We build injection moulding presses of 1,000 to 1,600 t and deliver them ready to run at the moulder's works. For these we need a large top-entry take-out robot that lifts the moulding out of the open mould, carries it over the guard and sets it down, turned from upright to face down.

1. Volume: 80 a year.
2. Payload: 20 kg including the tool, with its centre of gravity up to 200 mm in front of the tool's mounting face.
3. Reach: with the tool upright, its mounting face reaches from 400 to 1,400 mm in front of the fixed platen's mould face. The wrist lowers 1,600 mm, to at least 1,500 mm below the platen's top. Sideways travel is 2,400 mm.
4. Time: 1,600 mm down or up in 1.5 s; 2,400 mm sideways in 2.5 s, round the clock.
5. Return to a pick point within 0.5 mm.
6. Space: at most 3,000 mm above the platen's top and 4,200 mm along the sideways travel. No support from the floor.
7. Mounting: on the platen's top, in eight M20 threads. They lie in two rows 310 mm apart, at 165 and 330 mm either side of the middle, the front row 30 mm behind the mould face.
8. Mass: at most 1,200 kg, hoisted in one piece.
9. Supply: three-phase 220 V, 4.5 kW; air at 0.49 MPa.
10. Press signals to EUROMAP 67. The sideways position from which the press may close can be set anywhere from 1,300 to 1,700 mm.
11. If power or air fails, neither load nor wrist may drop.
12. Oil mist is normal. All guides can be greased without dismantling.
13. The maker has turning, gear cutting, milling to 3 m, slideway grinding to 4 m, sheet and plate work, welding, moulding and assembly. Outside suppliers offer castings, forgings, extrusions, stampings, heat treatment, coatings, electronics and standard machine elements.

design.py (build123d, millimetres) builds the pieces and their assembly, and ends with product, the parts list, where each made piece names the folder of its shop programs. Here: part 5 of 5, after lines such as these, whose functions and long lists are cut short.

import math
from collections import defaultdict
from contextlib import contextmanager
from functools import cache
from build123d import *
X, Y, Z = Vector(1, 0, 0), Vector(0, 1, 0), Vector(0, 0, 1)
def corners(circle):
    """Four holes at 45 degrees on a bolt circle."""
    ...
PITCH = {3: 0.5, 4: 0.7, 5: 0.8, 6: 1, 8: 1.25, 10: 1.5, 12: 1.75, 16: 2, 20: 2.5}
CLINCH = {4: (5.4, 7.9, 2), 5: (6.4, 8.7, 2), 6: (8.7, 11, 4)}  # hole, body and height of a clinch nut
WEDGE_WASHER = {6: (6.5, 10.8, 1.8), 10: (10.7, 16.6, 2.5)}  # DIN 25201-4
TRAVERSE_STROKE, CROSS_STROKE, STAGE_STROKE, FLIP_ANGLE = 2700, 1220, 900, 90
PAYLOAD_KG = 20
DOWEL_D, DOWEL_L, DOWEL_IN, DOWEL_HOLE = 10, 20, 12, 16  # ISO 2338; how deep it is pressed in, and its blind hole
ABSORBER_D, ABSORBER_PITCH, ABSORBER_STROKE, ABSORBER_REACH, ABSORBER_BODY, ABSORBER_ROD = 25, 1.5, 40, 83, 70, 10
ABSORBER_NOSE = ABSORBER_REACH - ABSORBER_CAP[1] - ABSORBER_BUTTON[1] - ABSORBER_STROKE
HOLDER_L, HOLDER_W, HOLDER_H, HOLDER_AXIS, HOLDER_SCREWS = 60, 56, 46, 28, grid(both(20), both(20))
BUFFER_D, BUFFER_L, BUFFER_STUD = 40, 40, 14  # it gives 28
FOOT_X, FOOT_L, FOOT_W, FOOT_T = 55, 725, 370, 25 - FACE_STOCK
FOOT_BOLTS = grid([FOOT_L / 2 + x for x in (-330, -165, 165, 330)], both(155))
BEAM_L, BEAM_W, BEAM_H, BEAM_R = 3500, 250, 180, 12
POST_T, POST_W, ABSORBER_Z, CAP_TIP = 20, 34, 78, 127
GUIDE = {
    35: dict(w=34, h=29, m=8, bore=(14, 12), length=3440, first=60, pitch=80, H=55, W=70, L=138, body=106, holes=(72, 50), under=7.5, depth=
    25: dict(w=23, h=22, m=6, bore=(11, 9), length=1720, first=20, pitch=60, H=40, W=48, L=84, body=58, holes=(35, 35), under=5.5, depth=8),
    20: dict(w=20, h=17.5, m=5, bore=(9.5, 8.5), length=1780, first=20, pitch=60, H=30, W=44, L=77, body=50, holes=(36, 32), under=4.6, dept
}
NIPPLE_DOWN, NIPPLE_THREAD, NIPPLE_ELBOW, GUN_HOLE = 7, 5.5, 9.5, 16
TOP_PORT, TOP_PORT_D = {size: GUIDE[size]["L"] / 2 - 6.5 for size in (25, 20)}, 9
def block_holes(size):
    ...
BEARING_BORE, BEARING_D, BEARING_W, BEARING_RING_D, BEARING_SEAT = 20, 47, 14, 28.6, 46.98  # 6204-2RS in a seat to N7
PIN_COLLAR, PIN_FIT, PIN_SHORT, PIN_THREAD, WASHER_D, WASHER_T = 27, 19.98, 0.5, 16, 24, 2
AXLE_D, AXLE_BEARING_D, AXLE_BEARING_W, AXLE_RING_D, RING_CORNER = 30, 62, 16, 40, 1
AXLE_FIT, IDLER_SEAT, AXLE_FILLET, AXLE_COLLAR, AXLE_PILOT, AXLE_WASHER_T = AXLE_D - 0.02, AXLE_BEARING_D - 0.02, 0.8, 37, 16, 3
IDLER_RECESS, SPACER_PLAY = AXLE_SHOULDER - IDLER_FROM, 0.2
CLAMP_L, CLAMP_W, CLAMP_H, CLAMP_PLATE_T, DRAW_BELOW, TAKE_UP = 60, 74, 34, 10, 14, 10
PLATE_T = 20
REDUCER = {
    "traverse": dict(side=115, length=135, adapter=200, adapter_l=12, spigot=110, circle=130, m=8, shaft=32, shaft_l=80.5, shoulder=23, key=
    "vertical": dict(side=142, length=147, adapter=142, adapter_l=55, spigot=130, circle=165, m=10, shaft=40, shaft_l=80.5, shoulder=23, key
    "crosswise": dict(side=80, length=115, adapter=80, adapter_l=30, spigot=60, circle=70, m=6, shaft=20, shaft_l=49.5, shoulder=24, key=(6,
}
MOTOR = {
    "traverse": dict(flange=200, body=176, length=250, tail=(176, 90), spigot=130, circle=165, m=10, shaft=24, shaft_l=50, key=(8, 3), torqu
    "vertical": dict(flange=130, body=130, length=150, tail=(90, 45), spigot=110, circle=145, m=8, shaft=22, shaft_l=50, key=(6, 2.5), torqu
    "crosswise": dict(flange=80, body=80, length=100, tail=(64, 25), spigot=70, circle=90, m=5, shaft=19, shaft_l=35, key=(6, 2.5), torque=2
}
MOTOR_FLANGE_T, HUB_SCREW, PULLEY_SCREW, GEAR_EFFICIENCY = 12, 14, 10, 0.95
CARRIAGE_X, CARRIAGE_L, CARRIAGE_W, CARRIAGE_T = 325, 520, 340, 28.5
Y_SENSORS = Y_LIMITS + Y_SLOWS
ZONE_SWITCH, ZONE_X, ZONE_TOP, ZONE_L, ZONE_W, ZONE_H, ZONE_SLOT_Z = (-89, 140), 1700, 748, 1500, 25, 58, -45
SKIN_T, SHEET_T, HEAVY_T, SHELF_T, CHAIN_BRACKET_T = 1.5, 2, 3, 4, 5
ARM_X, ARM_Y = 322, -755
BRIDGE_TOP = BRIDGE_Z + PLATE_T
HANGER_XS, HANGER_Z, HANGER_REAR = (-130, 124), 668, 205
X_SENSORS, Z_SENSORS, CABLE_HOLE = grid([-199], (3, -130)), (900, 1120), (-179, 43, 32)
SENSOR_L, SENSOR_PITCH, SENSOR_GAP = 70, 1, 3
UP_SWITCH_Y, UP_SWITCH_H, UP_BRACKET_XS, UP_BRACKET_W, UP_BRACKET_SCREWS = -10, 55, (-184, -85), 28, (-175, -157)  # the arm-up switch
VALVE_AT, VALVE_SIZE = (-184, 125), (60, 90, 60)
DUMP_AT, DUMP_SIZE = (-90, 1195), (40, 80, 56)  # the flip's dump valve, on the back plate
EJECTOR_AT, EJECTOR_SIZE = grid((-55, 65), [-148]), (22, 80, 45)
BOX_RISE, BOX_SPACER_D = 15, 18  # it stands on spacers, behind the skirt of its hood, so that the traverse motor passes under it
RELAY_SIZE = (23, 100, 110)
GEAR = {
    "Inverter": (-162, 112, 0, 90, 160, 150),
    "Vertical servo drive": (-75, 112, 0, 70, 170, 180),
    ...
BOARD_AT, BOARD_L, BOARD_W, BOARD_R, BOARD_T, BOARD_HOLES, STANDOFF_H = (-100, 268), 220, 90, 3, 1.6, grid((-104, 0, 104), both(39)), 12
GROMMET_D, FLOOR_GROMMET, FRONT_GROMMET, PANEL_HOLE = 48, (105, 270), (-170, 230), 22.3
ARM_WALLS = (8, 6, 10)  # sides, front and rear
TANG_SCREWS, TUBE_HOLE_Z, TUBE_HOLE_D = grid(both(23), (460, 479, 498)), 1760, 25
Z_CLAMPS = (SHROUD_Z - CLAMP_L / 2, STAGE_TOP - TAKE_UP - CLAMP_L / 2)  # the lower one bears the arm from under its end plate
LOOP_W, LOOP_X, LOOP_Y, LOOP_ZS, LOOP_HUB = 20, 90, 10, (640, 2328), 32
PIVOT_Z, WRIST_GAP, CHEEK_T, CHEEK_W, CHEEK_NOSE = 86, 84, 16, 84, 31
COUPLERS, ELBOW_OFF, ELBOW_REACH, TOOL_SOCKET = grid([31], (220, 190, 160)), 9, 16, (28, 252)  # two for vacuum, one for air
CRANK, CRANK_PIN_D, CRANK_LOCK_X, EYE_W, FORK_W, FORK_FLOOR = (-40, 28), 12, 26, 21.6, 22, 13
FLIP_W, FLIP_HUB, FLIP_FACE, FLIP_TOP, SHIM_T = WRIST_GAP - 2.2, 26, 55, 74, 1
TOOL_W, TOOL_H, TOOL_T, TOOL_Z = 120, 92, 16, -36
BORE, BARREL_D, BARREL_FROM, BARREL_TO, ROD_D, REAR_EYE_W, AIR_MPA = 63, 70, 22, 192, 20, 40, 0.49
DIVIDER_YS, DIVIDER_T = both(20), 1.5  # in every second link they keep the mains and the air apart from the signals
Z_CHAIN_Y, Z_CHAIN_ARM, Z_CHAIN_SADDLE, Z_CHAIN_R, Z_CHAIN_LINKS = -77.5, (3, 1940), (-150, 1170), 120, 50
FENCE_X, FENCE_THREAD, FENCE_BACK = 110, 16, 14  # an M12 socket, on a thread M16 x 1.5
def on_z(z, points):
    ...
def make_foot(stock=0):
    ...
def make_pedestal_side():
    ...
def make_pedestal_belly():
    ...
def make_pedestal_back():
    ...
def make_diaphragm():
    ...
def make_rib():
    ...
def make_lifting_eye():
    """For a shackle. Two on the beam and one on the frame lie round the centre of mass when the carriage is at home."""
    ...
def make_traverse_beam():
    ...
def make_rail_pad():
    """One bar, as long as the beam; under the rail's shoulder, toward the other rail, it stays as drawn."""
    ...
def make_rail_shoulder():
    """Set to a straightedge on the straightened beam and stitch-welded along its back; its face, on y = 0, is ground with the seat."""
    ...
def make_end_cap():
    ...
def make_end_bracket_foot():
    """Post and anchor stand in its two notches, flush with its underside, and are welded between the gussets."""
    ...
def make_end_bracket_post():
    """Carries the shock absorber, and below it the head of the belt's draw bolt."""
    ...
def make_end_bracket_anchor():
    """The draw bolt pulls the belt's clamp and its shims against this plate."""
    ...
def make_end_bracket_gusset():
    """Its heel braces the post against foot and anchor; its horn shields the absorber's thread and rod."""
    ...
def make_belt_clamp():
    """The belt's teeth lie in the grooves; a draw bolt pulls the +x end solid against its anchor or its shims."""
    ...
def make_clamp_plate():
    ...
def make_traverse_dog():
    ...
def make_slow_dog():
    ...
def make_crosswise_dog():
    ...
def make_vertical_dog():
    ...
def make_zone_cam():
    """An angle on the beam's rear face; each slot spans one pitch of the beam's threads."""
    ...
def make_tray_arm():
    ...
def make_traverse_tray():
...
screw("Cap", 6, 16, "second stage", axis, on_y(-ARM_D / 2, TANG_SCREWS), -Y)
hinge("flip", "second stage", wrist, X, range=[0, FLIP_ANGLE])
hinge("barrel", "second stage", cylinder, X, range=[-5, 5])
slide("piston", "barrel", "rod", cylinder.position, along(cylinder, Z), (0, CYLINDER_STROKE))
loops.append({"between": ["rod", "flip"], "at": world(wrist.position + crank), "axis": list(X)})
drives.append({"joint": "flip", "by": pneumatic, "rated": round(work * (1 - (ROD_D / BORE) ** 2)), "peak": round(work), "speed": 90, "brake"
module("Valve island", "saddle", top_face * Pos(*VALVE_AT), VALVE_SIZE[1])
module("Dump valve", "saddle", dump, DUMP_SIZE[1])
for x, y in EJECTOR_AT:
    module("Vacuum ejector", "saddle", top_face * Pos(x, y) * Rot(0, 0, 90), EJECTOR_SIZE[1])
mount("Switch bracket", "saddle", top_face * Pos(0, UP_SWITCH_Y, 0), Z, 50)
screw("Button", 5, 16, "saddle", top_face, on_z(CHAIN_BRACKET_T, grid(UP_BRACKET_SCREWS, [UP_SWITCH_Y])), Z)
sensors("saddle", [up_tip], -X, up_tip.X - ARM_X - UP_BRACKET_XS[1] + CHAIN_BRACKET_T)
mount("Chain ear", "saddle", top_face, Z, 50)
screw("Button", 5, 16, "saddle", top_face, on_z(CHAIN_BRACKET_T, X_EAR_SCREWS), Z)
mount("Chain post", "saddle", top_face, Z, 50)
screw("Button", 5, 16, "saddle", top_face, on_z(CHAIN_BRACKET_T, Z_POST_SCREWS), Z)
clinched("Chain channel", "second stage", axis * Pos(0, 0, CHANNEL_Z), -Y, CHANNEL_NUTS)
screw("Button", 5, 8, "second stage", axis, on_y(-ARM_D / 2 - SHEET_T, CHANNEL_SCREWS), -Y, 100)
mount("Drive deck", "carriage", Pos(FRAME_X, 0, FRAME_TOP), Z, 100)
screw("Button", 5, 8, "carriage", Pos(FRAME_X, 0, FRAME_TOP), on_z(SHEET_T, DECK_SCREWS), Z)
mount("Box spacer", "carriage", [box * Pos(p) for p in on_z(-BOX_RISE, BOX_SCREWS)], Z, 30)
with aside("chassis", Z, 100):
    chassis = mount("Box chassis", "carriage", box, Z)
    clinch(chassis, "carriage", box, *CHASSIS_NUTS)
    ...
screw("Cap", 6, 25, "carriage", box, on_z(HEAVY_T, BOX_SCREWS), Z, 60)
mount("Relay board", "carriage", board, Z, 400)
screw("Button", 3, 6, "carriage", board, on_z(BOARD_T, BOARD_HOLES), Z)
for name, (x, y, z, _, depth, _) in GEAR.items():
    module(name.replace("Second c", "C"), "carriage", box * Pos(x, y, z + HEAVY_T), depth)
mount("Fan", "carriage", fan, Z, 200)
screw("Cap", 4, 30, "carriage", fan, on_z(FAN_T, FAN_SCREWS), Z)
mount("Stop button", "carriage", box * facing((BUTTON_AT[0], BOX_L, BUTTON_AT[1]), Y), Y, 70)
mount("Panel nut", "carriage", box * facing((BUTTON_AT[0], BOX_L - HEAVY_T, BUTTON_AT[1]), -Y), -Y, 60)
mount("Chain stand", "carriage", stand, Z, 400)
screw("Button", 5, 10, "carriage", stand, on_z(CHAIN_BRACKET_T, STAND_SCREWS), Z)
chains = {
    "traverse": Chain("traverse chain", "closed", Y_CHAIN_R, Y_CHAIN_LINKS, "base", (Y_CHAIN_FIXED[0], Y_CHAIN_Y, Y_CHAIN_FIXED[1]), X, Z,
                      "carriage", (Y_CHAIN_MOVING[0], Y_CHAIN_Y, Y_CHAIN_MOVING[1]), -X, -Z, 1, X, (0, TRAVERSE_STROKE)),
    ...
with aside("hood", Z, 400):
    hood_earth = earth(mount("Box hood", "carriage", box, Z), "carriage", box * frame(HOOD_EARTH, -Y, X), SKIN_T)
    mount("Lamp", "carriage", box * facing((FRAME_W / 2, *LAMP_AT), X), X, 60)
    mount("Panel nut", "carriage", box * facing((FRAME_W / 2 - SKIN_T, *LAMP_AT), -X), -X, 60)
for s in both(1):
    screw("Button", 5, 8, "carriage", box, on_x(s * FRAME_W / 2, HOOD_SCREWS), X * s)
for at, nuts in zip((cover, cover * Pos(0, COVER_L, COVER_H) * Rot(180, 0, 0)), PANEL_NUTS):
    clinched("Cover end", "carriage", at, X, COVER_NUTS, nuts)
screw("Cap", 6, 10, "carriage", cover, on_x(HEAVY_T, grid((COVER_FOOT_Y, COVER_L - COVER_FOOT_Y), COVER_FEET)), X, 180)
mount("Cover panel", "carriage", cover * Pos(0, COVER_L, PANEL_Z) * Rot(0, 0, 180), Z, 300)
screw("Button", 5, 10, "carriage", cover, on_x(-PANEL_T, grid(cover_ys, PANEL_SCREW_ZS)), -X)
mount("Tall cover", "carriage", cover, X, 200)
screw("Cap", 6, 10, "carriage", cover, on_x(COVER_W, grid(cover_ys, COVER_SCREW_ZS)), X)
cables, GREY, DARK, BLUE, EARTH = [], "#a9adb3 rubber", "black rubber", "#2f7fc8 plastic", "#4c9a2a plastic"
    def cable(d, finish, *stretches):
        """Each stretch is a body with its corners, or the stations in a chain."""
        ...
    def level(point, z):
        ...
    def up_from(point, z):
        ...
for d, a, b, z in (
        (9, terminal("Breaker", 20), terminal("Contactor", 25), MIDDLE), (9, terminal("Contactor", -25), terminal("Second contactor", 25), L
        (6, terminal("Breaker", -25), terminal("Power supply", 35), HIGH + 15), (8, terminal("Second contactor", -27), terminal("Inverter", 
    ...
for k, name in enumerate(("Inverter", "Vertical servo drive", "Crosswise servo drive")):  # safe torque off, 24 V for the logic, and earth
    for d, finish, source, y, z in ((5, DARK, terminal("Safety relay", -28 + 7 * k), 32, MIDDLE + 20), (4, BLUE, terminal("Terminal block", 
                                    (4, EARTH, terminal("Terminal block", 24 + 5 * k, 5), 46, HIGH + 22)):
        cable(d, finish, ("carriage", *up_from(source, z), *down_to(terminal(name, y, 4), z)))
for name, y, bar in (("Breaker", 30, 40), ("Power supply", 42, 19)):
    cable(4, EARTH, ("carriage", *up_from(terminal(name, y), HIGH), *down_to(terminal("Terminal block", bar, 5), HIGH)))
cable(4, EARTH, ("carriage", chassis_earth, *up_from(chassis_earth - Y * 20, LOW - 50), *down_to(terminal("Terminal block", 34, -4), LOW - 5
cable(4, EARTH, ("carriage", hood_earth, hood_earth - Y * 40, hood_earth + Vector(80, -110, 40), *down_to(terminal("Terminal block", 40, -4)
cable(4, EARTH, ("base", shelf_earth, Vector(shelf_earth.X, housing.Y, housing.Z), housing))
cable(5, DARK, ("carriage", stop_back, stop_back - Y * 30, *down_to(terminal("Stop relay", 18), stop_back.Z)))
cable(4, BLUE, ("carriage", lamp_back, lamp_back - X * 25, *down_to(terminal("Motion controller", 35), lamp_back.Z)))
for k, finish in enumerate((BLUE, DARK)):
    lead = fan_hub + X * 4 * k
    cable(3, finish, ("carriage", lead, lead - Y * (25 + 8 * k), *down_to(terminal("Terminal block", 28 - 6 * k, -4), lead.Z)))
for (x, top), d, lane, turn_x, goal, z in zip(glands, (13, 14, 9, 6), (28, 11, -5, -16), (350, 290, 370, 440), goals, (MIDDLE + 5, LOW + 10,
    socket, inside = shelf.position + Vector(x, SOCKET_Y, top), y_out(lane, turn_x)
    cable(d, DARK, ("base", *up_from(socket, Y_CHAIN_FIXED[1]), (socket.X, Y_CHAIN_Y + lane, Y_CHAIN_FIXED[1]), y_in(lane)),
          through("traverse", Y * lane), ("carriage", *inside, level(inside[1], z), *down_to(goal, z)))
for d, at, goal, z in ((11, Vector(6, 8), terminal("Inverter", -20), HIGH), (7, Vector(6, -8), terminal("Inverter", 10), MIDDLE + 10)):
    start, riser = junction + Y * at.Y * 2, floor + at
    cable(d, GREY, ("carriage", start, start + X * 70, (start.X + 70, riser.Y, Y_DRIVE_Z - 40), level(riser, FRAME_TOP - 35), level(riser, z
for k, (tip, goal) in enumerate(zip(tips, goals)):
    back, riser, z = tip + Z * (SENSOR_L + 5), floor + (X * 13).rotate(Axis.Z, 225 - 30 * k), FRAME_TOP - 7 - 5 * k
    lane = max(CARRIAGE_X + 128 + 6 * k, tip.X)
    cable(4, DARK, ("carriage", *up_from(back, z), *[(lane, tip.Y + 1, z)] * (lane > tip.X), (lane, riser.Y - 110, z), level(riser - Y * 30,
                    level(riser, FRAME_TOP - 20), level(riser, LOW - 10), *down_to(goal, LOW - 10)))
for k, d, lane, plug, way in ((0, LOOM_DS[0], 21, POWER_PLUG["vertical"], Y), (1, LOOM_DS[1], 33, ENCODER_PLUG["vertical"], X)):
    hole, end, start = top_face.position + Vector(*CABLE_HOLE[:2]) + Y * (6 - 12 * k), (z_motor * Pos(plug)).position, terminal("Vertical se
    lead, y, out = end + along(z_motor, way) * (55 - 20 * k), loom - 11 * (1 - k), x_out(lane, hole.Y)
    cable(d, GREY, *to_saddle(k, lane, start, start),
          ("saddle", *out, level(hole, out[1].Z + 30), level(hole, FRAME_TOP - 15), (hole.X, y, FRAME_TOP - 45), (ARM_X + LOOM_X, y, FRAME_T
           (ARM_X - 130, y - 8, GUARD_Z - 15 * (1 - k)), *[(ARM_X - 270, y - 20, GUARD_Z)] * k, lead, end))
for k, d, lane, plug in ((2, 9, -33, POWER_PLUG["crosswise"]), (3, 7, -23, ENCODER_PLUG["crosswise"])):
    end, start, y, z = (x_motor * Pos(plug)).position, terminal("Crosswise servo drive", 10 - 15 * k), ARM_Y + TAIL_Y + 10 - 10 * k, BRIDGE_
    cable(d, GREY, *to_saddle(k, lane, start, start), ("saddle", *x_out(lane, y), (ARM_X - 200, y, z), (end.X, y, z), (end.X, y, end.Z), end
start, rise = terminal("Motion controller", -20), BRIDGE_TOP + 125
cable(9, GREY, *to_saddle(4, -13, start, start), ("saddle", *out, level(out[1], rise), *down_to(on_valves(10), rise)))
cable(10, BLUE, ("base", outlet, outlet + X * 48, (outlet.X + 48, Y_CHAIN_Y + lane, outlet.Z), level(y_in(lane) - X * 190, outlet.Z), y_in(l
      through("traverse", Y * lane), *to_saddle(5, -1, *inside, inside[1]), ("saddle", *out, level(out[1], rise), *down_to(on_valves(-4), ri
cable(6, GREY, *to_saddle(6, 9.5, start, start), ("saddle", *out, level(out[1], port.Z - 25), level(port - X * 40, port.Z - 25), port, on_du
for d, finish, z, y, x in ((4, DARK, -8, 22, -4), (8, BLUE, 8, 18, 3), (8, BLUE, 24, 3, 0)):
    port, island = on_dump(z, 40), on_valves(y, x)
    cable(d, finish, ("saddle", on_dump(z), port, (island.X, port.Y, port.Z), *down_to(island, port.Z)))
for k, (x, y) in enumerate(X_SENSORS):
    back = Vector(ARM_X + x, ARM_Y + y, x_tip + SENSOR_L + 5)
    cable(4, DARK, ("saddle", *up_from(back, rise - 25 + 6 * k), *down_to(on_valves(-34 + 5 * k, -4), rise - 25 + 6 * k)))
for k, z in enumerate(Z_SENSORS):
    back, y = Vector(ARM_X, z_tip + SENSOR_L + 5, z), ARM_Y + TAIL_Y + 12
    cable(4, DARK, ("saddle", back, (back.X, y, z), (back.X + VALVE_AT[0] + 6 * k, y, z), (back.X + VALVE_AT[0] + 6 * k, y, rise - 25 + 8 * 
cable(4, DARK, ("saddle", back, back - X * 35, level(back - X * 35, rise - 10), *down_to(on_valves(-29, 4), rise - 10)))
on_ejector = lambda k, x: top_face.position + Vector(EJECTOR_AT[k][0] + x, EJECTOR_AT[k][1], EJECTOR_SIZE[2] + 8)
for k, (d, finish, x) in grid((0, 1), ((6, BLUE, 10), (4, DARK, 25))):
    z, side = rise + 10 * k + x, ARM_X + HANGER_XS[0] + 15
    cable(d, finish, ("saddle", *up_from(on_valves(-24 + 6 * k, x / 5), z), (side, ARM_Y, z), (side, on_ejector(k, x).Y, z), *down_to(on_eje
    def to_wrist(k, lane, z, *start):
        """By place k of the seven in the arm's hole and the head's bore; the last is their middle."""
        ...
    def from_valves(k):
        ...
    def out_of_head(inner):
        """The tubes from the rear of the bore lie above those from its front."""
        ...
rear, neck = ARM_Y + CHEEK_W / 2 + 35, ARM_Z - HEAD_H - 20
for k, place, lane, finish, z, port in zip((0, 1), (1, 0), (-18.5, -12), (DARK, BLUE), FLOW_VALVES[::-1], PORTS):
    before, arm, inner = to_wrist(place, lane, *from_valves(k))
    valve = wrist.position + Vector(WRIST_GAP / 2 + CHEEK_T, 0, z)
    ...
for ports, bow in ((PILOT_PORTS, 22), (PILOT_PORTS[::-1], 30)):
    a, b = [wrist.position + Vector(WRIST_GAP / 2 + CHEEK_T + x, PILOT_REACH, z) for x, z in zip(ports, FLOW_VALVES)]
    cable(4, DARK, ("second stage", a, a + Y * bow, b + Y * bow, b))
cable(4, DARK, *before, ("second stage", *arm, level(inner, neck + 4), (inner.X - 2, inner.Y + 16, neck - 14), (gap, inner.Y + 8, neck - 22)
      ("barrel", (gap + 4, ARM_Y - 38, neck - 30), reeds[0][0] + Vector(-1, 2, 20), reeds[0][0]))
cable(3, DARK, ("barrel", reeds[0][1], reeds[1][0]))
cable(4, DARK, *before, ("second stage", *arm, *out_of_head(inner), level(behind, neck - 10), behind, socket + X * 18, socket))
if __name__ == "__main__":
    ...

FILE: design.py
    for k, place, lane, (y, high) in zip(range(3), (4, 3, 2), (10, 16.5, 3.5), COUPLERS):
        if k < len(EJECTOR_AT):
            port, z = on_ejector(k, -20), BRIDGE_TOP + 12 + 8 * k
            over = Vector(ARM_X + Z_CHAIN_SADDLE[0], port.Y - 8 * k, rise - 30 + 8 * k)
            before, arm, inner = to_wrist(place, lane, z, *up_from(port, over.Z), over, level(over, z))
        else:
            before, arm, inner = to_wrist(place, lane, *from_valves(4))
        elbow = wrist.position + Vector(ELBOW_OFF - WRIST_GAP / 2, y + ELBOW_REACH, high)
        behind = Vector(elbow.X, rear - 4 + 8 * k, elbow.Z)
        cable(6, BLUE, *before, ("second stage", *arm, *out_of_head(inner), level(behind, neck - 10), behind, elbow))

    # ---- One take-out cycle, within the drives' speeds
    show, pose = [], {"traverse": 0, "crosswise": 0, "vertical": 0, "flip": 0}

    def move(seconds, **goal):
        start, longest = dict(pose), max(abs(goal[a] - pose[a]) * chains[a].shift.length / chains[a].pitch for a in goal if a in chains)
        count = math.ceil(longest / 2)
        ease = lambda f: math.acos(1 - 2 * f) / math.pi
        for k in range(1, count + 1):
            pose.update({a: round(start[a] + (goal[a] - start[a]) * k / count, 2) for a in goal})
            rolls = {joint: angle for a, chain in chains.items() for joint, angle in chain.move(pose[a]).items()}
            show.append({"move": {**pose, **rolls}, "seconds": round(seconds * (ease(k / count) - ease((k - 1) / count)), 3), "steady": True})

    move(1.0, vertical=600, crosswise=320)  # down into the open mould
    move(0.5, crosswise=620)  # forward to the moulding
    move(0.4, crosswise=380)  # pull it off the core
    move(1.0, vertical=0)  # up and clear
    move(3.2, traverse=TRAVERSE_STROKE, flip=FLIP_ANGLE)  # out past the guard, turning the moulding down
    move(0.8, vertical=480, crosswise=100)  # set it on the conveyor

    assembly = Compound(children=[
        places["Foot"][0] * make_foot(),  # Foot-1
        *[at * make_pedestal_side() for at in places["Pedestal side"]],  # Pedestal side
        places["Pedestal back"][0] * make_pedestal_back(),  # Pedestal back-1
        places["Pedestal belly"][0] * make_pedestal_belly(),  # Pedestal belly-1
        *[at * make_diaphragm() for at in places["Diaphragm"]],  # Diaphragm
        *[at * make_rib() for at in places["Rib"]],  # Rib
        *[at * make_ring(21, 37, 3) for at in places["Platen washer"]],  # Platen washer
        places["Traverse beam"][0] * make_traverse_beam(),  # Traverse beam-1
        *[at * make_rail_pad() for at in places["Rail pad"]],  # Rail pad
        *[at * make_rail_shoulder() for at in places["Rail shoulder"]],  # Rail shoulder
        *[at * make_lifting_eye() for at in places["Lifting eye"]],  # Lifting eye
        *[at * make_dowel(DOWEL_D, DOWEL_L) for at in places["Dowel"]],  # Dowel
        *[at * make_diamond_pin() for at in places["Diamond pin"]],  # Diamond pin
        *[at * make_rail(35) for at in places["Rail 35"]],  # Rail 35
        *[at * make_block(35) for at in places["Block 35"]],  # Block 35
        *[at * make_grease_nipple() for at in places["Grease nipple"]],  # Grease nipple
        *[at * make_angled_nipple() for at in places["Angled nipple"]],  # Angled nipple
        *[at * make_end_cap() for at in places["End cap"]],  # End cap
        *[at * make_end_bracket_foot() for at in places["End bracket foot"]],  # End bracket foot
        *[at * make_end_bracket_post() for at in places["End bracket post"]],  # End bracket post
        *[at * make_end_bracket_anchor() for at in places["End bracket anchor"]],  # End bracket anchor
        *[at * make_end_bracket_gusset() for at in places["End bracket gusset"]],  # End bracket gusset
        *[at * make_traverse_dog() for at in places["Traverse dog"]],  # Traverse dog
        *[at * make_slow_dog() for at in places["Slow dog"]],  # Slow dog
        places["Zone cam"][0] * make_zone_cam(),  # Zone cam-1
        *[at * make_belt_clamp() for at in places["Belt clamp"]],  # Belt clamp
        places["Traverse belt"][0] * make_belt(BEAM_L - 2 * Y_BELT_X),  # Traverse belt-1
        *[at * make_clamp_plate() for at in places["Clamp plate"]],  # Clamp plate
        *[at * make_shim_pack() for at in places["Shim pack"]],  # Shim pack
        *[at * make_absorber() for at in places["Shock absorber"]],  # Shock absorber
        *[at * make_absorber_plunger() for at in places["Absorber plunger"]],  # Absorber plunger
        *[at * make_absorber_cap() for at in places["Absorber cap"]],  # Absorber cap
        *[at * make_nut(ABSORBER_D, 32, 8) for at in places["Absorber nut"]],  # Absorber nut
        *[at * make_tray_arm() for at in places["Tray arm"]],  # Tray arm
        places["Traverse tray"][0] * make_traverse_tray(),  # Traverse tray-1
        *[at * make_clinch_nut(5) for at in places["Clinch nut M5"]],  # Clinch nut M5
        places["Socket shelf"][0] * make_socket_shelf(),  # Socket shelf-1
        *[at * make_earth_stud() for at in places["Earth stud"]],  # Earth stud
        *[at * make_ring_terminal() for at in places["Ring terminal"]],  # Ring terminal
        *[at * make_nut(5, 8, 6.2) for at in places["Earth nut"]],  # Earth nut
        places["Socket"][0] * make_socket("10B"),  # Socket-1
        places["Press socket"][0] * make_socket("32A"),  # Press socket-1
        places["Pendant socket"][0] * make_socket("6B"),  # Pendant socket-1
        places["Fence socket"][0] * make_fence_socket(),  # Fence socket-1
        places["Socket nut"][0] * make_nut(FENCE_THREAD, 19, 3),  # Socket nut-1
        places["Filter regulator"][0] * make_regulator(),  # Filter regulator-1
        places["Carriage plate"][0] * make_carriage_plate(),  # Carriage plate-1
        *[at * make_striker() for at in places["Striker"]],  # Striker
        places["Drive plate"][0] * make_drive_plate(),  # Drive plate-1
        *[at * make_idler_pin() for at in places["Idler pin"]],  # Idler pin
        *[at * make_ring(8.4, WASHER_D, WASHER_T) for at in places["Pin washer"]],  # Pin washer
        *[at * make_idler() for at in places["Idler"]],  # Idler
        *[at * make_outer_ring(AXLE_RING_D, AXLE_BEARING_D, AXLE_BEARING_W) for at in places["Idler outer ring"]],  # Idler outer ring
        *[at * make_idler_inner_ring() for at in places["Idler inner ring"]],  # Idler inner ring
        *[at * make_ring(8.4, AXLE_RING_D - 2, AXLE_WASHER_T) for at in places["Idler washer"]],  # Idler washer
        *[at * make_outer_ring(BEARING_RING_D, BEARING_D, BEARING_W) for at in places["Outer ring"]],  # Outer ring
        *[at * make_ring(BEARING_BORE, BEARING_RING_D, BEARING_W) for at in places["Inner ring"]],  # Inner ring
        *[at * make_idler_spacer() for at in places["Idler spacer"]],  # Idler spacer
        places["Traverse reducer"][0] * make_reducer_housing("traverse"),  # Traverse reducer-1
        places["Traverse reducer output"][0] * make_reducer_output("traverse"),  # Traverse reducer output-1
        places["Traverse reducer input"][0] * make_reducer_input("traverse"),  # Traverse reducer input-1
        places["Traverse pulley"][0] * make_drive_pulley("traverse"),  # Traverse pulley-1
        places["Vertical pulley"][0] * make_drive_pulley("vertical"),  # Vertical pulley-1
        *[at * make_belt_loop() for at in places["Belt loop"]],  # Belt loop
        *[at * make_pulley_disc() for at in places["Pulley disc"]],  # Pulley disc
        *[at * make_ring(*WEDGE_WASHER[10]) for at in places["Wedge washer M10"]],  # Wedge washer M10
        places["Traverse motor"][0] * make_motor_case("traverse"),  # Traverse motor-1
        places["Traverse rotor"][0] * make_motor_rotor("traverse"),  # Traverse rotor-1
        *[at * make_set_screw() for at in places["Set screw"]],  # Set screw
        *[at * make_sensor() for at in places["Proximity switch"]],  # Proximity switch
        *[at * make_nut(12, 18, 6) for at in places["Switch nut"]],  # Switch nut
        places["Frame tie"][0] * make_frame_tie(),  # Frame tie-1
        places["Frame base"][0] * make_frame_base(),  # Frame base-1
        places["Far beam"][0] * make_far_beam(),  # Far beam-1
        *[at * make_tube_cap() for at in places["Tube cap"]],  # Tube cap
        *[at * make_rail_strip() for at in places["Rail strip"]],  # Rail strip
        places["Near beam"][0] * make_near_beam(),  # Near beam-1
        places["Rack ledge"][0] * make_rack_ledge(),  # Rack ledge-1
        *[at * make_rail(25) for at in places["Rail 25"]],  # Rail 25
        *[at * make_block(25) for at in places["Block 25"]],  # Block 25
        *[at * make_stop_block() for at in places["Stop block"]],  # Stop block
        *[at * make_buffer() for at in places["Buffer"]],  # Buffer
        places["Rack"][0] * make_rack(),  # Rack-1
        places["Crosswise tray"][0] * make_crosswise_tray(),  # Crosswise tray-1
        *[at * make_crosswise_dog() for at in places["Crosswise dog"]],  # Crosswise dog
        places["Transport lock"][0] * make_transport_lock(),  # Transport lock-1
        places["Bridge"][0] * make_bridge(),  # Bridge-1
        places["Bridge grommet"][0] * make_grommet(CABLE_HOLE[2], 26, PLATE_T),  # Bridge grommet-1
        places["Pinion mount"][0] * make_pinion_mount(),  # Pinion mount-1
        places["Crosswise reducer"][0] * make_reducer_housing("crosswise"),  # Crosswise reducer-1
        places["Crosswise reducer output"][0] * make_reducer_output("crosswise"),  # Crosswise reducer output-1
        places["Crosswise reducer input"][0] * make_reducer_input("crosswise"),  # Crosswise reducer input-1
        places["Pinion"][0] * make_pinion(),  # Pinion-1
        places["Pinion washer"][0] * make_ring(6.4, 28, 3),  # Pinion washer-1
        places["Wedge washer M6"][0] * make_ring(*WEDGE_WASHER[6]),  # Wedge washer M6-1
        places["Crosswise motor"][0] * make_motor_case("crosswise"),  # Crosswise motor-1
        places["Crosswise rotor"][0] * make_motor_rotor("crosswise"),  # Crosswise rotor-1
        places["Motor plate"][0] * make_motor_plate(),  # Motor plate-1
        places["Back plate"][0] * make_back_plate(),  # Back plate-1
        *[at * make_absorber_holder() for at in places["Absorber holder"]],  # Absorber holder
        places["Catch plate"][0] * make_catch_plate(),  # Catch plate-1
        places["Switch bracket"][0] * make_switch_bracket(),  # Switch bracket-1
        places["Vertical reducer"][0] * make_reducer_housing("vertical"),  # Vertical reducer-1
        places["Vertical reducer output"][0] * make_reducer_output("vertical"),  # Vertical reducer output-1
        places["Vertical reducer input"][0] * make_reducer_input("vertical"),  # Vertical reducer input-1
        places["Vertical motor"][0] * make_motor_case("vertical"),  # Vertical motor-1
        places["Vertical rotor"][0] * make_motor_rotor("vertical"),  # Vertical rotor-1
        places["Belt guard"][0] * make_belt_guard(),  # Belt guard-1
        places["Guard floor"][0] * make_guard_floor(),  # Guard floor-1
        *[at * make_cable_tie() for at in places["Cable tie"]],  # Cable tie
        places["Side plate"][0] * make_side_plate(),  # Side plate-1
        places["Second stage"][0] * make_second_stage(),  # Second stage-1
        places["Arm grommet"][0] * make_grommet(TUBE_HOLE_D, 20, ARM_WALLS[1]),  # Arm grommet-1
        places["Rail 20"][0] * make_rail(20),  # Rail 20-1
        *[at * make_block(20) for at in places["Block 20"]],  # Block 20
        places["First stage"][0] * make_first_stage(),  # First stage-1
        *[at * make_vertical_dog() for at in places["Vertical dog"]],  # Vertical dog
        *[at * make_stage_end() for at in places["Stage end"]],  # Stage end
        *[at * make_pulley_plate() for at in places["Pulley plate"]],  # Pulley plate
        *[at * make_doubling_pin() for at in places["Doubling pin"]],  # Doubling pin
        *[at * make_doubling_pulley() for at in places["Doubling pulley"]],  # Doubling pulley
        *[at * make_ring(BEARING_BORE + SPACER_PLAY, 28, LOOP_HUB - 2 * BEARING_W) for at in places["Doubling spacer"]],  # Doubling spacer
        places["Arm grip"][0] * make_arm_grip(),  # Arm grip-1
        places["Doubling belt"][0] * make_doubling_belt(),  # Doubling belt-1
        places["Saddle grip"][0] * make_saddle_grip(),  # Saddle grip-1
        places["Grip plate"][0] * make_grip_plate(),  # Grip plate-1
        places["Toothed plate"][0] * make_toothed_plate(),  # Toothed plate-1
        places["Vertical belt"][0] * make_belt(Z_CLAMPS[1] - Z_CLAMPS[0] + CLAMP_L),  # Vertical belt-1
        places["Arm cover"][0] * make_arm_cover(),  # Arm cover-1
        places["Flip block"][0] * make_flip_block(),  # Flip block-1
        places["Wrist pivot"][0] * make_wrist_pivot(),  # Wrist pivot-1
        places["Flip cylinder"][0] * make_cylinder_barrel(),  # Flip cylinder-1
        places["Piston rod"][0] * make_cylinder_rod(),  # Piston rod-1
        places["Crank pin"][0] * make_dowel(CRANK_PIN_D, 80),  # Crank pin-1
        *[at * make_tie_pin() for at in places["Tie pin"]],  # Tie pin
        *[at * make_pin_sleeve() for at in places["Pin sleeve"]],  # Pin sleeve
        *[at * make_ring(BEARING_BORE + 0.1, 28, SHIM_T) for at in places["Pivot shim"]],  # Pivot shim
        places["Left cheek"][0] * make_left_cheek(),  # Left cheek-1
        *[at * make_tool_elbow() for at in places["Tool elbow"]],  # Tool elbow
        places["Wrist head"][0] * make_wrist_head(),  # Wrist head-1
        places["Right cheek"][0] * make_right_cheek(),  # Right cheek-1
        *[at * make_flow_valve() for at in places["Flow control"]],  # Flow control
        *[at * make_tool_coupler() for at in places["Tool coupler"]],  # Tool coupler
        places["Tool socket"][0] * make_tool_socket(),  # Tool socket-1
        places["Tool plate"][0] * make_tool_plate(),  # Tool plate-1
        places["Valve island"][0] * make_module(*VALVE_SIZE),  # Valve island-1
        places["Dump valve"][0] * make_module(*DUMP_SIZE),  # Dump valve-1
        *[at * make_module(*EJECTOR_SIZE) for at in places["Vacuum ejector"]],  # Vacuum ejector
        places["Chain ear"][0] * make_chain_ear(),  # Chain ear-1
        places["Chain post"][0] * make_chain_post(),  # Chain post-1
        places["Chain channel"][0] * make_chain_channel(),  # Chain channel-1
        places["Drive deck"][0] * make_drive_deck(),  # Drive deck-1
        *[at * make_ring(6.4, BOX_SPACER_D, BOX_RISE) for at in places["Box spacer"]],  # Box spacer
        places["Box chassis"][0] * make_box_chassis(),  # Box chassis-1
        *[at * make_clinch_nut(4) for at in places["Clinch nut M4"]],  # Clinch nut M4
        *[at * make_ring(3, 4.2, STANDOFF_H) for at in places["Standoff"]],  # Standoff
        *[at * make_grommet(GROMMET_D, 40, HEAVY_T) for at in places["Box grommet"]],  # Box grommet
        places["Relay board"][0] * make_relay_board(),  # Relay board-1
        places["Inverter"][0] * make_module(*GEAR["Inverter"][3:]),  # Inverter-1
        places["Vertical servo drive"][0] * make_module(*GEAR["Vertical servo drive"][3:]),  # Vertical servo drive-1
        places["Crosswise servo drive"][0] * make_module(*GEAR["Crosswise servo drive"][3:]),  # Crosswise servo drive-1
        places["Motion controller"][0] * make_module(*GEAR["Motion controller"][3:]),  # Motion controller-1
        places["Power supply"][0] * make_module(*GEAR["Power supply"][3:]),  # Power supply-1
        places["Breaker"][0] * make_module(*GEAR["Breaker"][3:]),  # Breaker-1
        *[at * make_module(*GEAR["Contactor"][3:]) for at in places["Contactor"]],  # Contactor
        places["Mould area relay"][0] * make_module(*RELAY_SIZE),  # Mould area relay-1
        places["Safety relay"][0] * make_module(*GEAR["Safety relay"][3:]),  # Safety relay-1
        places["Stop relay"][0] * make_module(*RELAY_SIZE),  # Stop relay-1
        places["Gate relay"][0] * make_module(*RELAY_SIZE),  # Gate relay-1
        places["Fence relay"][0] * make_module(*RELAY_SIZE),  # Fence relay-1
        places["Terminal block"][0] * make_module(*GEAR["Terminal block"][3:]),  # Terminal block-1
        places["Braking resistor"][0] * make_module(*GEAR["Braking resistor"][3:]),  # Braking resistor-1
        places["Fan"][0] * make_fan(),  # Fan-1
        places["Stop button"][0] * make_stop_button(),  # Stop button-1
        *[at * make_nut(22, 27, 6) for at in places["Panel nut"]],  # Panel nut
        places["Chain stand"][0] * make_chain_stand(),  # Chain stand-1
        places["Closed eye end"][0] * make_chain_end("closed", True),  # Closed eye end-1
        places["Closed pin end"][0] * make_chain_end("closed", False),  # Closed pin end-1
        *[at * make_closed_link() for at in places["Closed link"]],  # Closed link
        *[at * make_closed_link(DIVIDER_YS) for at in places["Closed divided link"]],  # Closed divided link
        places["Wide eye end"][0] * make_chain_end("wide", True),  # Wide eye end-1
        places["Wide pin end"][0] * make_chain_end("wide", False),  # Wide pin end-1
        *[at * make_chain_link("wide") for at in places["Wide link"]],  # Wide link
        places["Narrow eye end"][0] * make_chain_end("narrow", True),  # Narrow eye end-1
        places["Narrow pin end"][0] * make_chain_end("narrow", False),  # Narrow pin end-1
        *[at * make_chain_link("narrow") for at in places["Narrow link"]],  # Narrow link
        places["Box hood"][0] * make_box_hood(),  # Box hood-1
        places["Lamp"][0] * make_lamp(),  # Lamp-1
        *[at * make_cover_end() for at in places["Cover end"]],  # Cover end
        *[at * make_clinch_nut(6) for at in places["Clinch nut M6"]],  # Clinch nut M6
        places["Cover panel"][0] * make_cover_panel(),  # Cover panel-1
        places["Tall cover"][0] * make_tall_cover(),  # Tall cover-1
        *[at * make_button_screw(3, 6) for at in places["Button screw M3x6"]],  # Button screw M3x6
        *[at * make_button_screw(5, 8) for at in places["Button screw M5x8"]],  # Button screw M5x8
        *[at * make_button_screw(5, 10) for at in places["Button screw M5x10"]],  # Button screw M5x10
        *[at * make_button_screw(5, 12) for at in places["Button screw M5x12"]],  # Button screw M5x12
        *[at * make_button_screw(5, 16) for at in places["Button screw M5x16"]],  # Button screw M5x16
        *[at * make_button_screw(6, 10) for at in places["Button screw M6x10"]],  # Button screw M6x10
        *[at * make_button_screw(6, 25) for at in places["Button screw M6x25"]],  # Button screw M6x25
        *[at * make_button_screw(8, 16) for at in places["Button screw M8x16"]],  # Button screw M8x16
        *[at * make_button_screw(8, 30) for at in places["Button screw M8x30"]],  # Button screw M8x30
        *[at * make_button_screw(8, 35) for at in places["Button screw M8x35"]],  # Button screw M8x35
        *[at * make_button_screw(10, 25) for at in places["Button screw M10x25"]],  # Button screw M10x25
        *[at * make_cap_screw(4, 8) for at in places["Cap screw M4x8"]],  # Cap screw M4x8
        *[at * make_cap_screw(4, 30) for at in places["Cap screw M4x30"]],  # Cap screw M4x30
        *[at * make_cap_screw(5, 12) for at in places["Cap screw M5x12"]],  # Cap screw M5x12
        *[at * make_cap_screw(5, 20) for at in places["Cap screw M5x20"]],  # Cap screw M5x20
        *[at * make_cap_screw(6, 10) for at in places["Cap screw M6x10"]],  # Cap screw M6x10
        *[at * make_cap_screw(6, 12) for at in places["Cap screw M6x12"]],  # Cap screw M6x12
        *[at * make_cap_screw(6, 16) for at in places["Cap screw M6x16"]],  # Cap screw M6x16
        *[at * make_cap_screw(6, 20) for at in places["Cap screw M6x20"]],  # Cap screw M6x20

        *[at * make_cap_screw(6, 25) for at in places["Cap screw M6x25"]],  # Cap screw M6x25
        *[at * make_cap_screw(6, 30) for at in places["Cap screw M6x30"]],  # Cap screw M6x30
        *[at * make_cap_screw(6, 45) for at in places["Cap screw M6x45"]],  # Cap screw M6x45
        *[at * make_cap_screw(8, 20) for at in places["Cap screw M8x20"]],  # Cap screw M8x20
        *[at * make_cap_screw(8, 25) for at in places["Cap screw M8x25"]],  # Cap screw M8x25
        *[at * make_cap_screw(8, 30) for at in places["Cap screw M8x30"]],  # Cap screw M8x30
        *[at * make_cap_screw(8, 35) for at in places["Cap screw M8x35"]],  # Cap screw M8x35
        *[at * make_cap_screw(8, 40) for at in places["Cap screw M8x40"]],  # Cap screw M8x40
        *[at * make_cap_screw(8, 55) for at in places["Cap screw M8x55"]],  # Cap screw M8x55
        *[at * make_cap_screw(8, 65) for at in places["Cap screw M8x65"]],  # Cap screw M8x65
        *[at * make_cap_screw(10, 25) for at in places["Cap screw M10x25"]],  # Cap screw M10x25
        *[at * make_cap_screw(10, 60) for at in places["Cap screw M10x60"]],  # Cap screw M10x60
        *[at * make_cap_screw(12, 25) for at in places["Cap screw M12x25"]],  # Cap screw M12x25
        *[at * make_cap_screw(12, 40) for at in places["Cap screw M12x40"]],  # Cap screw M12x40
        *[at * make_cap_screw(12, 50) for at in places["Cap screw M12x50"]],  # Cap screw M12x50
        *[at * make_cap_screw(12, 110) for at in places["Cap screw M12x110"]],  # Cap screw M12x110
        *[at * make_cap_screw(20, 55) for at in places["Cap screw M20x55"]],  # Cap screw M20x55
        *[at * make_flat_screw(4, 12) for at in places["Flat screw M4x12"]],  # Flat screw M4x12
        *[at * make_flat_screw(5, 20) for at in places["Flat screw M5x20"]],  # Flat screw M5x20
        *[at * make_flat_screw(5, 25) for at in places["Flat screw M5x25"]],  # Flat screw M5x25
        *[at * make_flat_screw(5, 50) for at in places["Flat screw M5x50"]],  # Flat screw M5x50
        *[at * make_flat_screw(8, 35) for at in places["Flat screw M8x35"]],  # Flat screw M8x35
        *[at * make_flat_screw(8, 90) for at in places["Flat screw M8x90"]],  # Flat screw M8x90
        *[at * make_flat_screw(10, 35) for at in places["Flat screw M10x35"]],  # Flat screw M10x35
    ])

    WHITE, STEEL, SHEET, ALLOY, PROFILE = "#eceded paint", "mild steel S235", "steel DC01", "aluminium 6061-T6", "aluminium 6063-T6"
    ANODISED, ZINC, BLACK = "aluminium", "zinc steel", "blackened steel"
    made = {
        (STEEL, WHITE): ["Foot", "Pedestal side", "Pedestal back", "Pedestal belly", "Lifting eye", "Diaphragm", "Rib", "Traverse beam", "Rail pad", "Rail shoulder", "End cap",
                         "Zone cam", "Tray arm", "Socket shelf", "Far beam", "Near beam", "Frame tie", "Frame base", "Tube cap", "Rail strip", "Rack ledge", "Cover end"],
        (SHEET, WHITE): ["Traverse tray", "Crosswise tray", "Tall cover", "Box chassis", "Box hood", "Drive deck", "Belt guard", "Arm cover", "Chain channel"],
        (STEEL, ZINC): ["End bracket foot", "End bracket post", "End bracket anchor", "End bracket gusset", "Belt clamp", "Clamp plate", "Grip plate", "Striker",
                        "Traverse dog", "Slow dog", "Crosswise dog", "Vertical dog", "Stop block", "Transport lock", "Chain stand", "Chain ear", "Chain post", "Switch bracket"],
        (ALLOY, WHITE): ["Bridge", "Motor plate", "Side plate", "Back plate"],
        (ALLOY, ANODISED): ["Carriage plate", "Drive plate", "Pinion mount", "Stage end", "Pulley plate", "Saddle grip", "Arm grip", "Toothed plate",
                            "Absorber holder", "Catch plate", "Guard floor", "Wrist head", "Right cheek", "Left cheek", "Flip block"],
        (ALLOY, "#8e928f paint"): ["Tool plate"],
        (PROFILE, ANODISED): ["First stage", "Second stage"],
        (PROFILE, WHITE): ["Cover panel"],
        ("steel C45", BLACK): ["Idler", "Idler spacer", "Pulley disc", "Pinion", "Tie pin"],
        ("alloy steel 42CrMo4", BLACK): ["Idler pin", "Doubling pin"],
        ("steel C45", "steel"): ["Wrist pivot"],
        ("acetal (POM)", "white plastic"): ["Pin sleeve"],
        ("FR4", "green plastic"): ["Relay board"],
    }
    pieces = {name: {"folder": name.lower().replace(" ", "_"), "material": material, "finish": finish} for (material, finish), names in made.items() for name in names}
    pieces.update({name: {"bought": size, "finish": BLACK if name.startswith("Cap") else ZINC} for name, size in sizes.items()})
    pieces["Cap screw M20x55"]["hosted"] = True  # they go into the platen

    def buy(name, what, material, finish, grams, threads=()):
        pieces[name] = {"bought": what, "material": material, "finish": finish, "grams": grams, **({"threads": list(threads)} if threads else {})}

    def threads(points, way, d, depth, male=False, pitch=None):
        return [{"male": male, "d": d, "pitch": pitch or PITCH[d], "from": list(p), "to": list(Vector(p) + way * depth)} for p in points]

    pieces["End bracket post"]["threads"] = threads([(0, 0, ABSORBER_Z)], -X, ABSORBER_D, POST_T, pitch=ABSORBER_PITCH)
    pieces["Absorber holder"]["threads"] = threads([(HOLDER_L / 2, 0, HOLDER_AXIS)], -X, ABSORBER_D, HOLDER_L, pitch=ABSORBER_PITCH)
    pieces["Switch bracket"]["threads"] = threads([(UP_BRACKET_XS[1], 0, UP_SWITCH_H)], -X, 12, CHAIN_BRACKET_T, pitch=SENSOR_PITCH)
    pieces["Left cheek"]["threads"] = threads([(-CHEEK_T, *TOOL_SOCKET)], X, 12, CHEEK_T, pitch=SENSOR_PITCH)
    pieces["Carriage plate"]["threads"] = threads(on_z(CARRIAGE_T, [*Y_SENSORS, ZONE_SWITCH]), -Z, 12, CARRIAGE_T, pitch=SENSOR_PITCH)
    pieces["Bridge"]["threads"] = threads(on_z(PLATE_T, X_SENSORS), -Z, 12, PLATE_T, pitch=SENSOR_PITCH)
    pieces["Back plate"]["threads"] = threads([(0, PLATE_T, z - HANGER_Z) for z in Z_SENSORS], -Y, 12, PLATE_T, pitch=SENSOR_PITCH)
    for size, form, rail_g, block_g in ((35, "HA", 6.3, 1920), (25, "CA", 3.21, 510), (20, "CA", 2.21, 300)):
        g, what = GUIDE[size], f"linear guide HGH{size}{form}, profile rail with ball blocks"
        buy(f"Rail {size}", what, "steel", "steel", round(rail_g * g["length"]))
        grease = threads([(g["L"] / 2, 0, g["H"] - NIPPLE_DOWN)] * (size not in TOP_PORT), -X, 6, NIPPLE_THREAD + 2)
        buy(f"Block {size}", what, "steel", BLACK, block_g, threads(on_z(g["H"], block_holes(size)), -Z, g["m"], g["depth"]) + grease)
    for name, form, grams in (("Grease", "A", 2), ("Angled", "C", 7)):
        buy(f"{name} nipple", f"grease nipple DIN 71412 {form} M6", "steel", ZINC, grams, threads([(0, 0, 0)], -Z, 6, NIPPLE_THREAD, True))
    for ring, grams in (("outer", 140), ("inner", 60)):
        buy(f"Idler {ring} ring", "ball bearing 6206-2RS, 30 x 62 x 16", "steel", "steel", grams)
    for name, what, reducer_g, motor_g, look in (
            ("traverse", "induction brake motor IEC 90L B5, 1.5 kW, 4 poles, 3 x 220 V 6.1 A, 24 V brake, 1024-line encoder", 7500, 21000, "#3c4a5a paint"),
            ("crosswise", "AC servo motor 750 W, 3000 rpm, 220 V 4.5 A, 17-bit absolute encoder", 2400, 2900, ANODISED),
            ("vertical", "AC servo motor 2 kW, 3000 rpm, 220 V 11 A, 24 V 15 N m brake, 17-bit absolute encoder", 13500, 10000, "black paint")):
        g, m, title = REDUCER[name], MOTOR[name], name.capitalize()
        box_name = f"planetary reducer size {g['side']}, {g['ratio']}:1, tapped flange, keyed shaft"
        buy(f"{title} reducer", box_name, "steel", ANODISED, round(0.79 * reducer_g),
            threads(on_z(0, corners(g["circle"])), -Z, g["m"], 2 * g["m"]) + threads(on_z(-g["length"], corners(m["circle"])), Z, m["m"], min(18, g["adapter_l"])))
        buy(f"{title} reducer output", box_name, "steel", "steel", round(0.15 * reducer_g), threads([(0, 0, g["shaft_l"])], -Z, shaft_screw(name), 2.2 * shaft_screw(name)))
        buy(f"{title} reducer input", box_name, "steel", "steel", round(0.06 * reducer_g), threads([(0, m["shaft"] / 2, HUB_SCREW - g["length"])], Y, 6, 10))
        buy(f"{title} motor", what, "aluminium", look, round(0.75 * motor_g))
        buy(f"{title} rotor", what, "steel", "steel", round(0.25 * motor_g))
    for name, grams in (("traverse", 2300), ("vertical", 2100)):
        buy(f"{name.capitalize()} pulley", f"timing pulley HTD 36-8M-50, bore {REDUCER[name]['shaft']} H7 with keyway", "steel", BLACK, grams)
    buy("Rack", "gear rack module 2, 24 x 24, hardened and ground, drilled, cut to length", "steel", "steel", 5700)
    buy("Diamond pin", "diamond locating pin, shank 10 p6 x 12, small head 8 g6 x 8, hardened and ground", "steel", "steel", 10)
    buy("Doubling pulley", "timing idler pulley HTD 36-8M-20, bored for two 6204", "aluminium", ANODISED, 320)
    for name, grams in (("Traverse belt", 1060), ("Vertical belt", 590), ("Belt loop", 150)):
        buy(name, "timing belt HTD 8M-50, open, high-flex steel cord", "TPU", "black rubber", grams)
    buy("Doubling belt", "timing belt HTD 3664-8M-20, endless, steel cord", "TPU", "black rubber", 470)
    for kind, what, grams in (("Closed", "closed cable chain 46 x 80, pitch 31, R150, with dividers and strain-relief ends", 55),
                              ("Wide", "cable chain 42 x 78, pitch 62, strain-relief ends", 95), ("Narrow", "cable chain 29 x 45, pitch 46, strain-relief ends", 36)):
        for name in [f"{kind} {part}" for part in ("link", "divided link", "eye end", "pin end") if f"{kind} {part}" in places]:
            buy(name, what, "PA6-GF30", "#26282b plastic", grams)
    what = "high-energy hydraulic shock absorber M25 x 1.5, stroke 40, 500 J in an emergency stop"
    buy("Shock absorber", what, "steel", ZINC, 260, threads([(0, 0, ABSORBER_NOSE)], -Z, ABSORBER_D, ABSORBER_NOSE + ABSORBER_BODY, True, ABSORBER_PITCH))
    buy("Absorber plunger", what, "steel", "steel", 65)
    buy("Absorber cap", what, "TPU", "#d9b81c plastic", 25)
    buy("Absorber nut", "lock nut M25 x 1.5", "steel", ZINC, 25, threads([(0, 0, 0)], Z, ABSORBER_D, 8, False, ABSORBER_PITCH))
    buy("Buffer", "cellular polyurethane buffer 40 x 40, 55 J, on a steel plate with M8 stud", "steel", "#d9b81c plastic", 60, threads([(0, 0, 0)], -Z, 8, BUFFER_STUD, True))
    buy("Proximity switch", "inductive proximity switch M12 x 1, flush, 4 mm, PNP, 24 V", "brass", "chrome", 40, threads([(0, 0, 0)], Z, 12, SENSOR_L, True, SENSOR_PITCH))
    buy("Flip cylinder", "pneumatic cylinder 63 x 68, cushioned, with 2,100 N end lock, rod eye and two reed switches", "aluminium", ANODISED, 1300)
    buy("Piston rod", "pneumatic cylinder 63 x 68, cushioned, with 2,100 N end lock, rod eye and two reed switches", "steel", "chrome", 550)
    buy("Flow control", "one-way flow control with pilot check valve and manual release, 6 mm tube, with mounting stud", "brass", "#4a4433 paint", 75, threads([(0, 0, 0)], -Z, 10, 10, True))
    buy("Tool coupler", "push-in fitting M5 for 6 mm tube", "brass", "chrome", 6, threads([(0, 0, 0)], -Z, 5, 6, True))
    buy("Tool socket", "sensor socket M12, 4 poles, keyed, 24 V, front mounting", "brass", "chrome", 18, threads([(0, 0, 0)], -Z, 12, CHEEK_T + 2, True, SENSOR_PITCH))
    buy("Tool elbow", "push-in elbow M5 for 6 mm tube, swivelling", "brass", "chrome", 9, threads([(0, 0, 0)], -Z, 5, 6, True))
    buy("Valve island", "valve island 24 V 8 W, one 5/3 exhaust-centre valve with its own air and 24 V, three 3/2 valves behind a check valve, I/O terminal", "aluminium", ANODISED, 850)
    buy("Dump valve", "safety exhaust valve 3/2 G1/4, spring return, solenoid 24 V 2 W, with spool switch", "aluminium", ANODISED, 380)
    buy("Vacuum ejector", "vacuum ejector with filter and vacuum switch 24 V", "plastic", "dark grey plastic", 130)
    buy("Filter regulator", "filter regulator G3/8 with gauge, bracket and lockable shut-off and exhaust valve", "aluminium", "light grey paint", 780)
    buy("Socket", "heavy-duty connector size 10B, power insert with 3 pins and earth, 35 A, feed-through housing with cable gland", "aluminium", "grey paint", 260)
    buy("Pendant socket", "heavy-duty connector size 6B, signal insert with 24 female contacts, 24 V, feed-through housing with cable gland", "aluminium", "grey paint", 210)
    buy("Fence socket", "panel socket M12, 8 poles, keyed, 24 V, thread M16 x 1.5", "brass", "chrome", 22, threads([(0, 0, 0)], Z, FENCE_THREAD, FENCE_BACK, True, 1.5))
    buy("Socket nut", "lock nut M16 x 1.5", "brass", "chrome", 3, threads([(0, 0, 0)], Z, FENCE_THREAD, 3, False, 1.5))
    buy("Press socket", "heavy-duty connector size 32A to EUROMAP 67, 50 contacts, feed-through housing with cable gland", "aluminium", "grey paint", 380)

    for name, what, finish, grams in (
            ("Inverter", "vector inverter 1.5 kW, 3 x 220 V 7.5 A, with safe torque off and 24 V logic supply", "dark grey plastic", 1500),
            ("Vertical servo drive", "servo drive 2 kW, 3 x 220 V 12 A, 25 A peak, with safe torque off and 24 V logic supply", "black plastic", 2300),
            ("Crosswise servo drive", "servo drive 750 W, 3 x 220 V 5.1 A, 15 A peak, with safe torque off, dynamic brake and 24 V logic supply", "black plastic", 1300),
            ("Motion controller", "motion controller 24 V 15 W, three axes, 40 inputs, 24 outputs", "grey plastic", 800),
            ("Power supply", "power supply 220 V to 24 V 10 A", ANODISED, 800),
            ("Breaker", "circuit breaker 3 poles 20 A with mains filter", "white plastic", 450),
            ("Contactor", "contactor 3 poles 25 A with mirror contact, coil 24 V", "grey plastic", 400),
            ("Safety relay", "safety relay 24 V, two channels, five instant and four delayed force-guided contacts", "yellow plastic", 400),
            ("Mould area relay", "safety relay 24 V, two channels, two force-guided contacts", "yellow plastic", 200),
            ("Stop relay", "safety relay 24 V, two channels, monitored reset, four force-guided contacts", "yellow plastic", 200),
            ("Gate relay", "safety relay 24 V, two channels, automatic reset, three force-guided contacts", "yellow plastic", 200),
            ("Fence relay", "safety relay 24 V, two channels for switches or a light curtain, monitored reset, three force-guided contacts", "yellow plastic", 200),
            ("Terminal block", "terminal block, 72 ways on three levels, with earth bar", "grey plastic", 550),
            ("Braking resistor", "braking resistor 2 x 40 ohm 200 W", ANODISED, 450)):
        buy(name, what, "plastic", finish, grams)
    buy("Fan", "fan 120 x 25, 24 V 4 W", "plastic", "black plastic", 160)
    buy("Lamp", "signal lamp 22 mm, amber LED 24 V", "plastic", "#d98a12 plastic", 25, threads([(0, 0, 0)], -Z, 22, 35, True, 1.5))
    buy("Stop button", "emergency stop button 22 mm, two break contacts", "plastic", "red plastic", 60, threads([(0, 0, 0)], -Z, 22, 45, True, 1.5))
    buy("Panel nut", "panel nut M22 x 1.5", "plastic", "black plastic", 4, threads([(0, 0, 0)], Z, 22, 6, False, 1.5))
    for name, what, grams in (("Box", "48 x 40 x 3", 8), ("Bridge", "32 x 26 x 20", 9), ("Arm", "25 x 20 x 6", 3)):
        buy(f"{name} grommet", f"cable grommet {what}", "rubber", "black rubber", grams)
    buy("Cable tie", "push-mount cable tie 4.8 wide with stand-off, for a hole of 6.3", "PA6", "black plastic", 2)
    buy("Ring terminal", "crimp ring terminal M5, 2.5 mm2", "copper", ZINC, 1)
    buy("Shim pack", "slotted shims 40 x 40, slot 13, leaves of 0.1 to 3", "stainless steel", "steel", 100)
    buy("Doubling spacer", "spacer ring 20 x 28 x 4", "steel", "steel", 9)
    for m, grams in ((6, 1), (10, 3)):
        buy(f"Wedge washer M{m}", f"wedge-locking washer pair DIN 25201-4 M{m}", "steel", ZINC, grams)
    buy("Pin washer", "washer ISO 7093 8.4 x 24 x 2", "steel", ZINC, 6)
    buy("Idler washer", "end washer 8.4 x 38 x 3", "steel", ZINC, 25)
    buy("Box spacer", "spacer sleeve 6.4 x 18 x 15", "steel", ZINC, 26)
    buy("Pinion washer", "end washer 6.4 x 28 x 3", "steel", ZINC, 13)
    buy("Pivot shim", "shim ring DIN 988 20 x 28 x 1", "steel", "steel", 2)
    pieces.update({name: {"bought": what} for name, what in (
        ("Inner ring", "BEARING 6204"), ("Outer ring", "BEARING 6204"), ("Platen washer", "ISO7089 M20"), ("Switch nut", "ISO4035 M12x1"), ("Set screw", "ISO4026 M6x8"),
        ("Dowel", "ISO2338 10x20"), ("Crank pin", "ISO2338 12x80"), ("Standoff", "STANDOFF M3x12"),
        ("Earth stud", "STUD M5x12"), ("Earth nut", "ISO7040 M5"), *[(f"Clinch nut M{m}", f"CLINCH M{m}") for m in CLINCH])})

    # The tool's passages through the left cheek: two 0.8 bar below the room, and the gripper's air; all other air runs in tubes and bought units
    passages = [{"of": "air", "bar": bar, "bore": 2, "in": world(wrist.position + Vector(-WRIST_GAP / 2 - CHEEK_T - ELBOW_REACH, y, z)),
                 "out": world(wrist.position + Vector(ELBOW_OFF - WRIST_GAP / 2, y + ELBOW_REACH - 2, z))} for (y, z), bar in zip(COUPLERS, (0.8, 0.8, 10 * AIR_MPA))]

    product = {
        "name": "Large top-entry take-out robot",
        "yearly": 80,
        "part_of": "injection moulding machine",
        "stands": False,
        "mounted": ["Foot-1"] + [f"Cap screw M20x55-{k + 1}" for k in range(len(FOOT_BOLTS))],
        "edge": [0, -1, FOOT_W / 2],  # the arm dives past the face of the platen
        "pieces": pieces,
        "bodies": dict(bodies),
        "joins": joins,
        "joints": joints,
        "loops": loops,
        "couples": couples,
        "drives": drives,
        "tools": [{"on": "Tool plate-1", "at": world((ARM_X, ARM_Y - FLIP_FACE - TOOL_T, PIVOT_Z)), "payload_kg": PAYLOAD_KG}],
        "cables": cables,
        "order": orders[0],
        "show": show,
        "spec": {"grams": 1030000, "volts": 220, "watts": 4500, "flows": passages},
    }
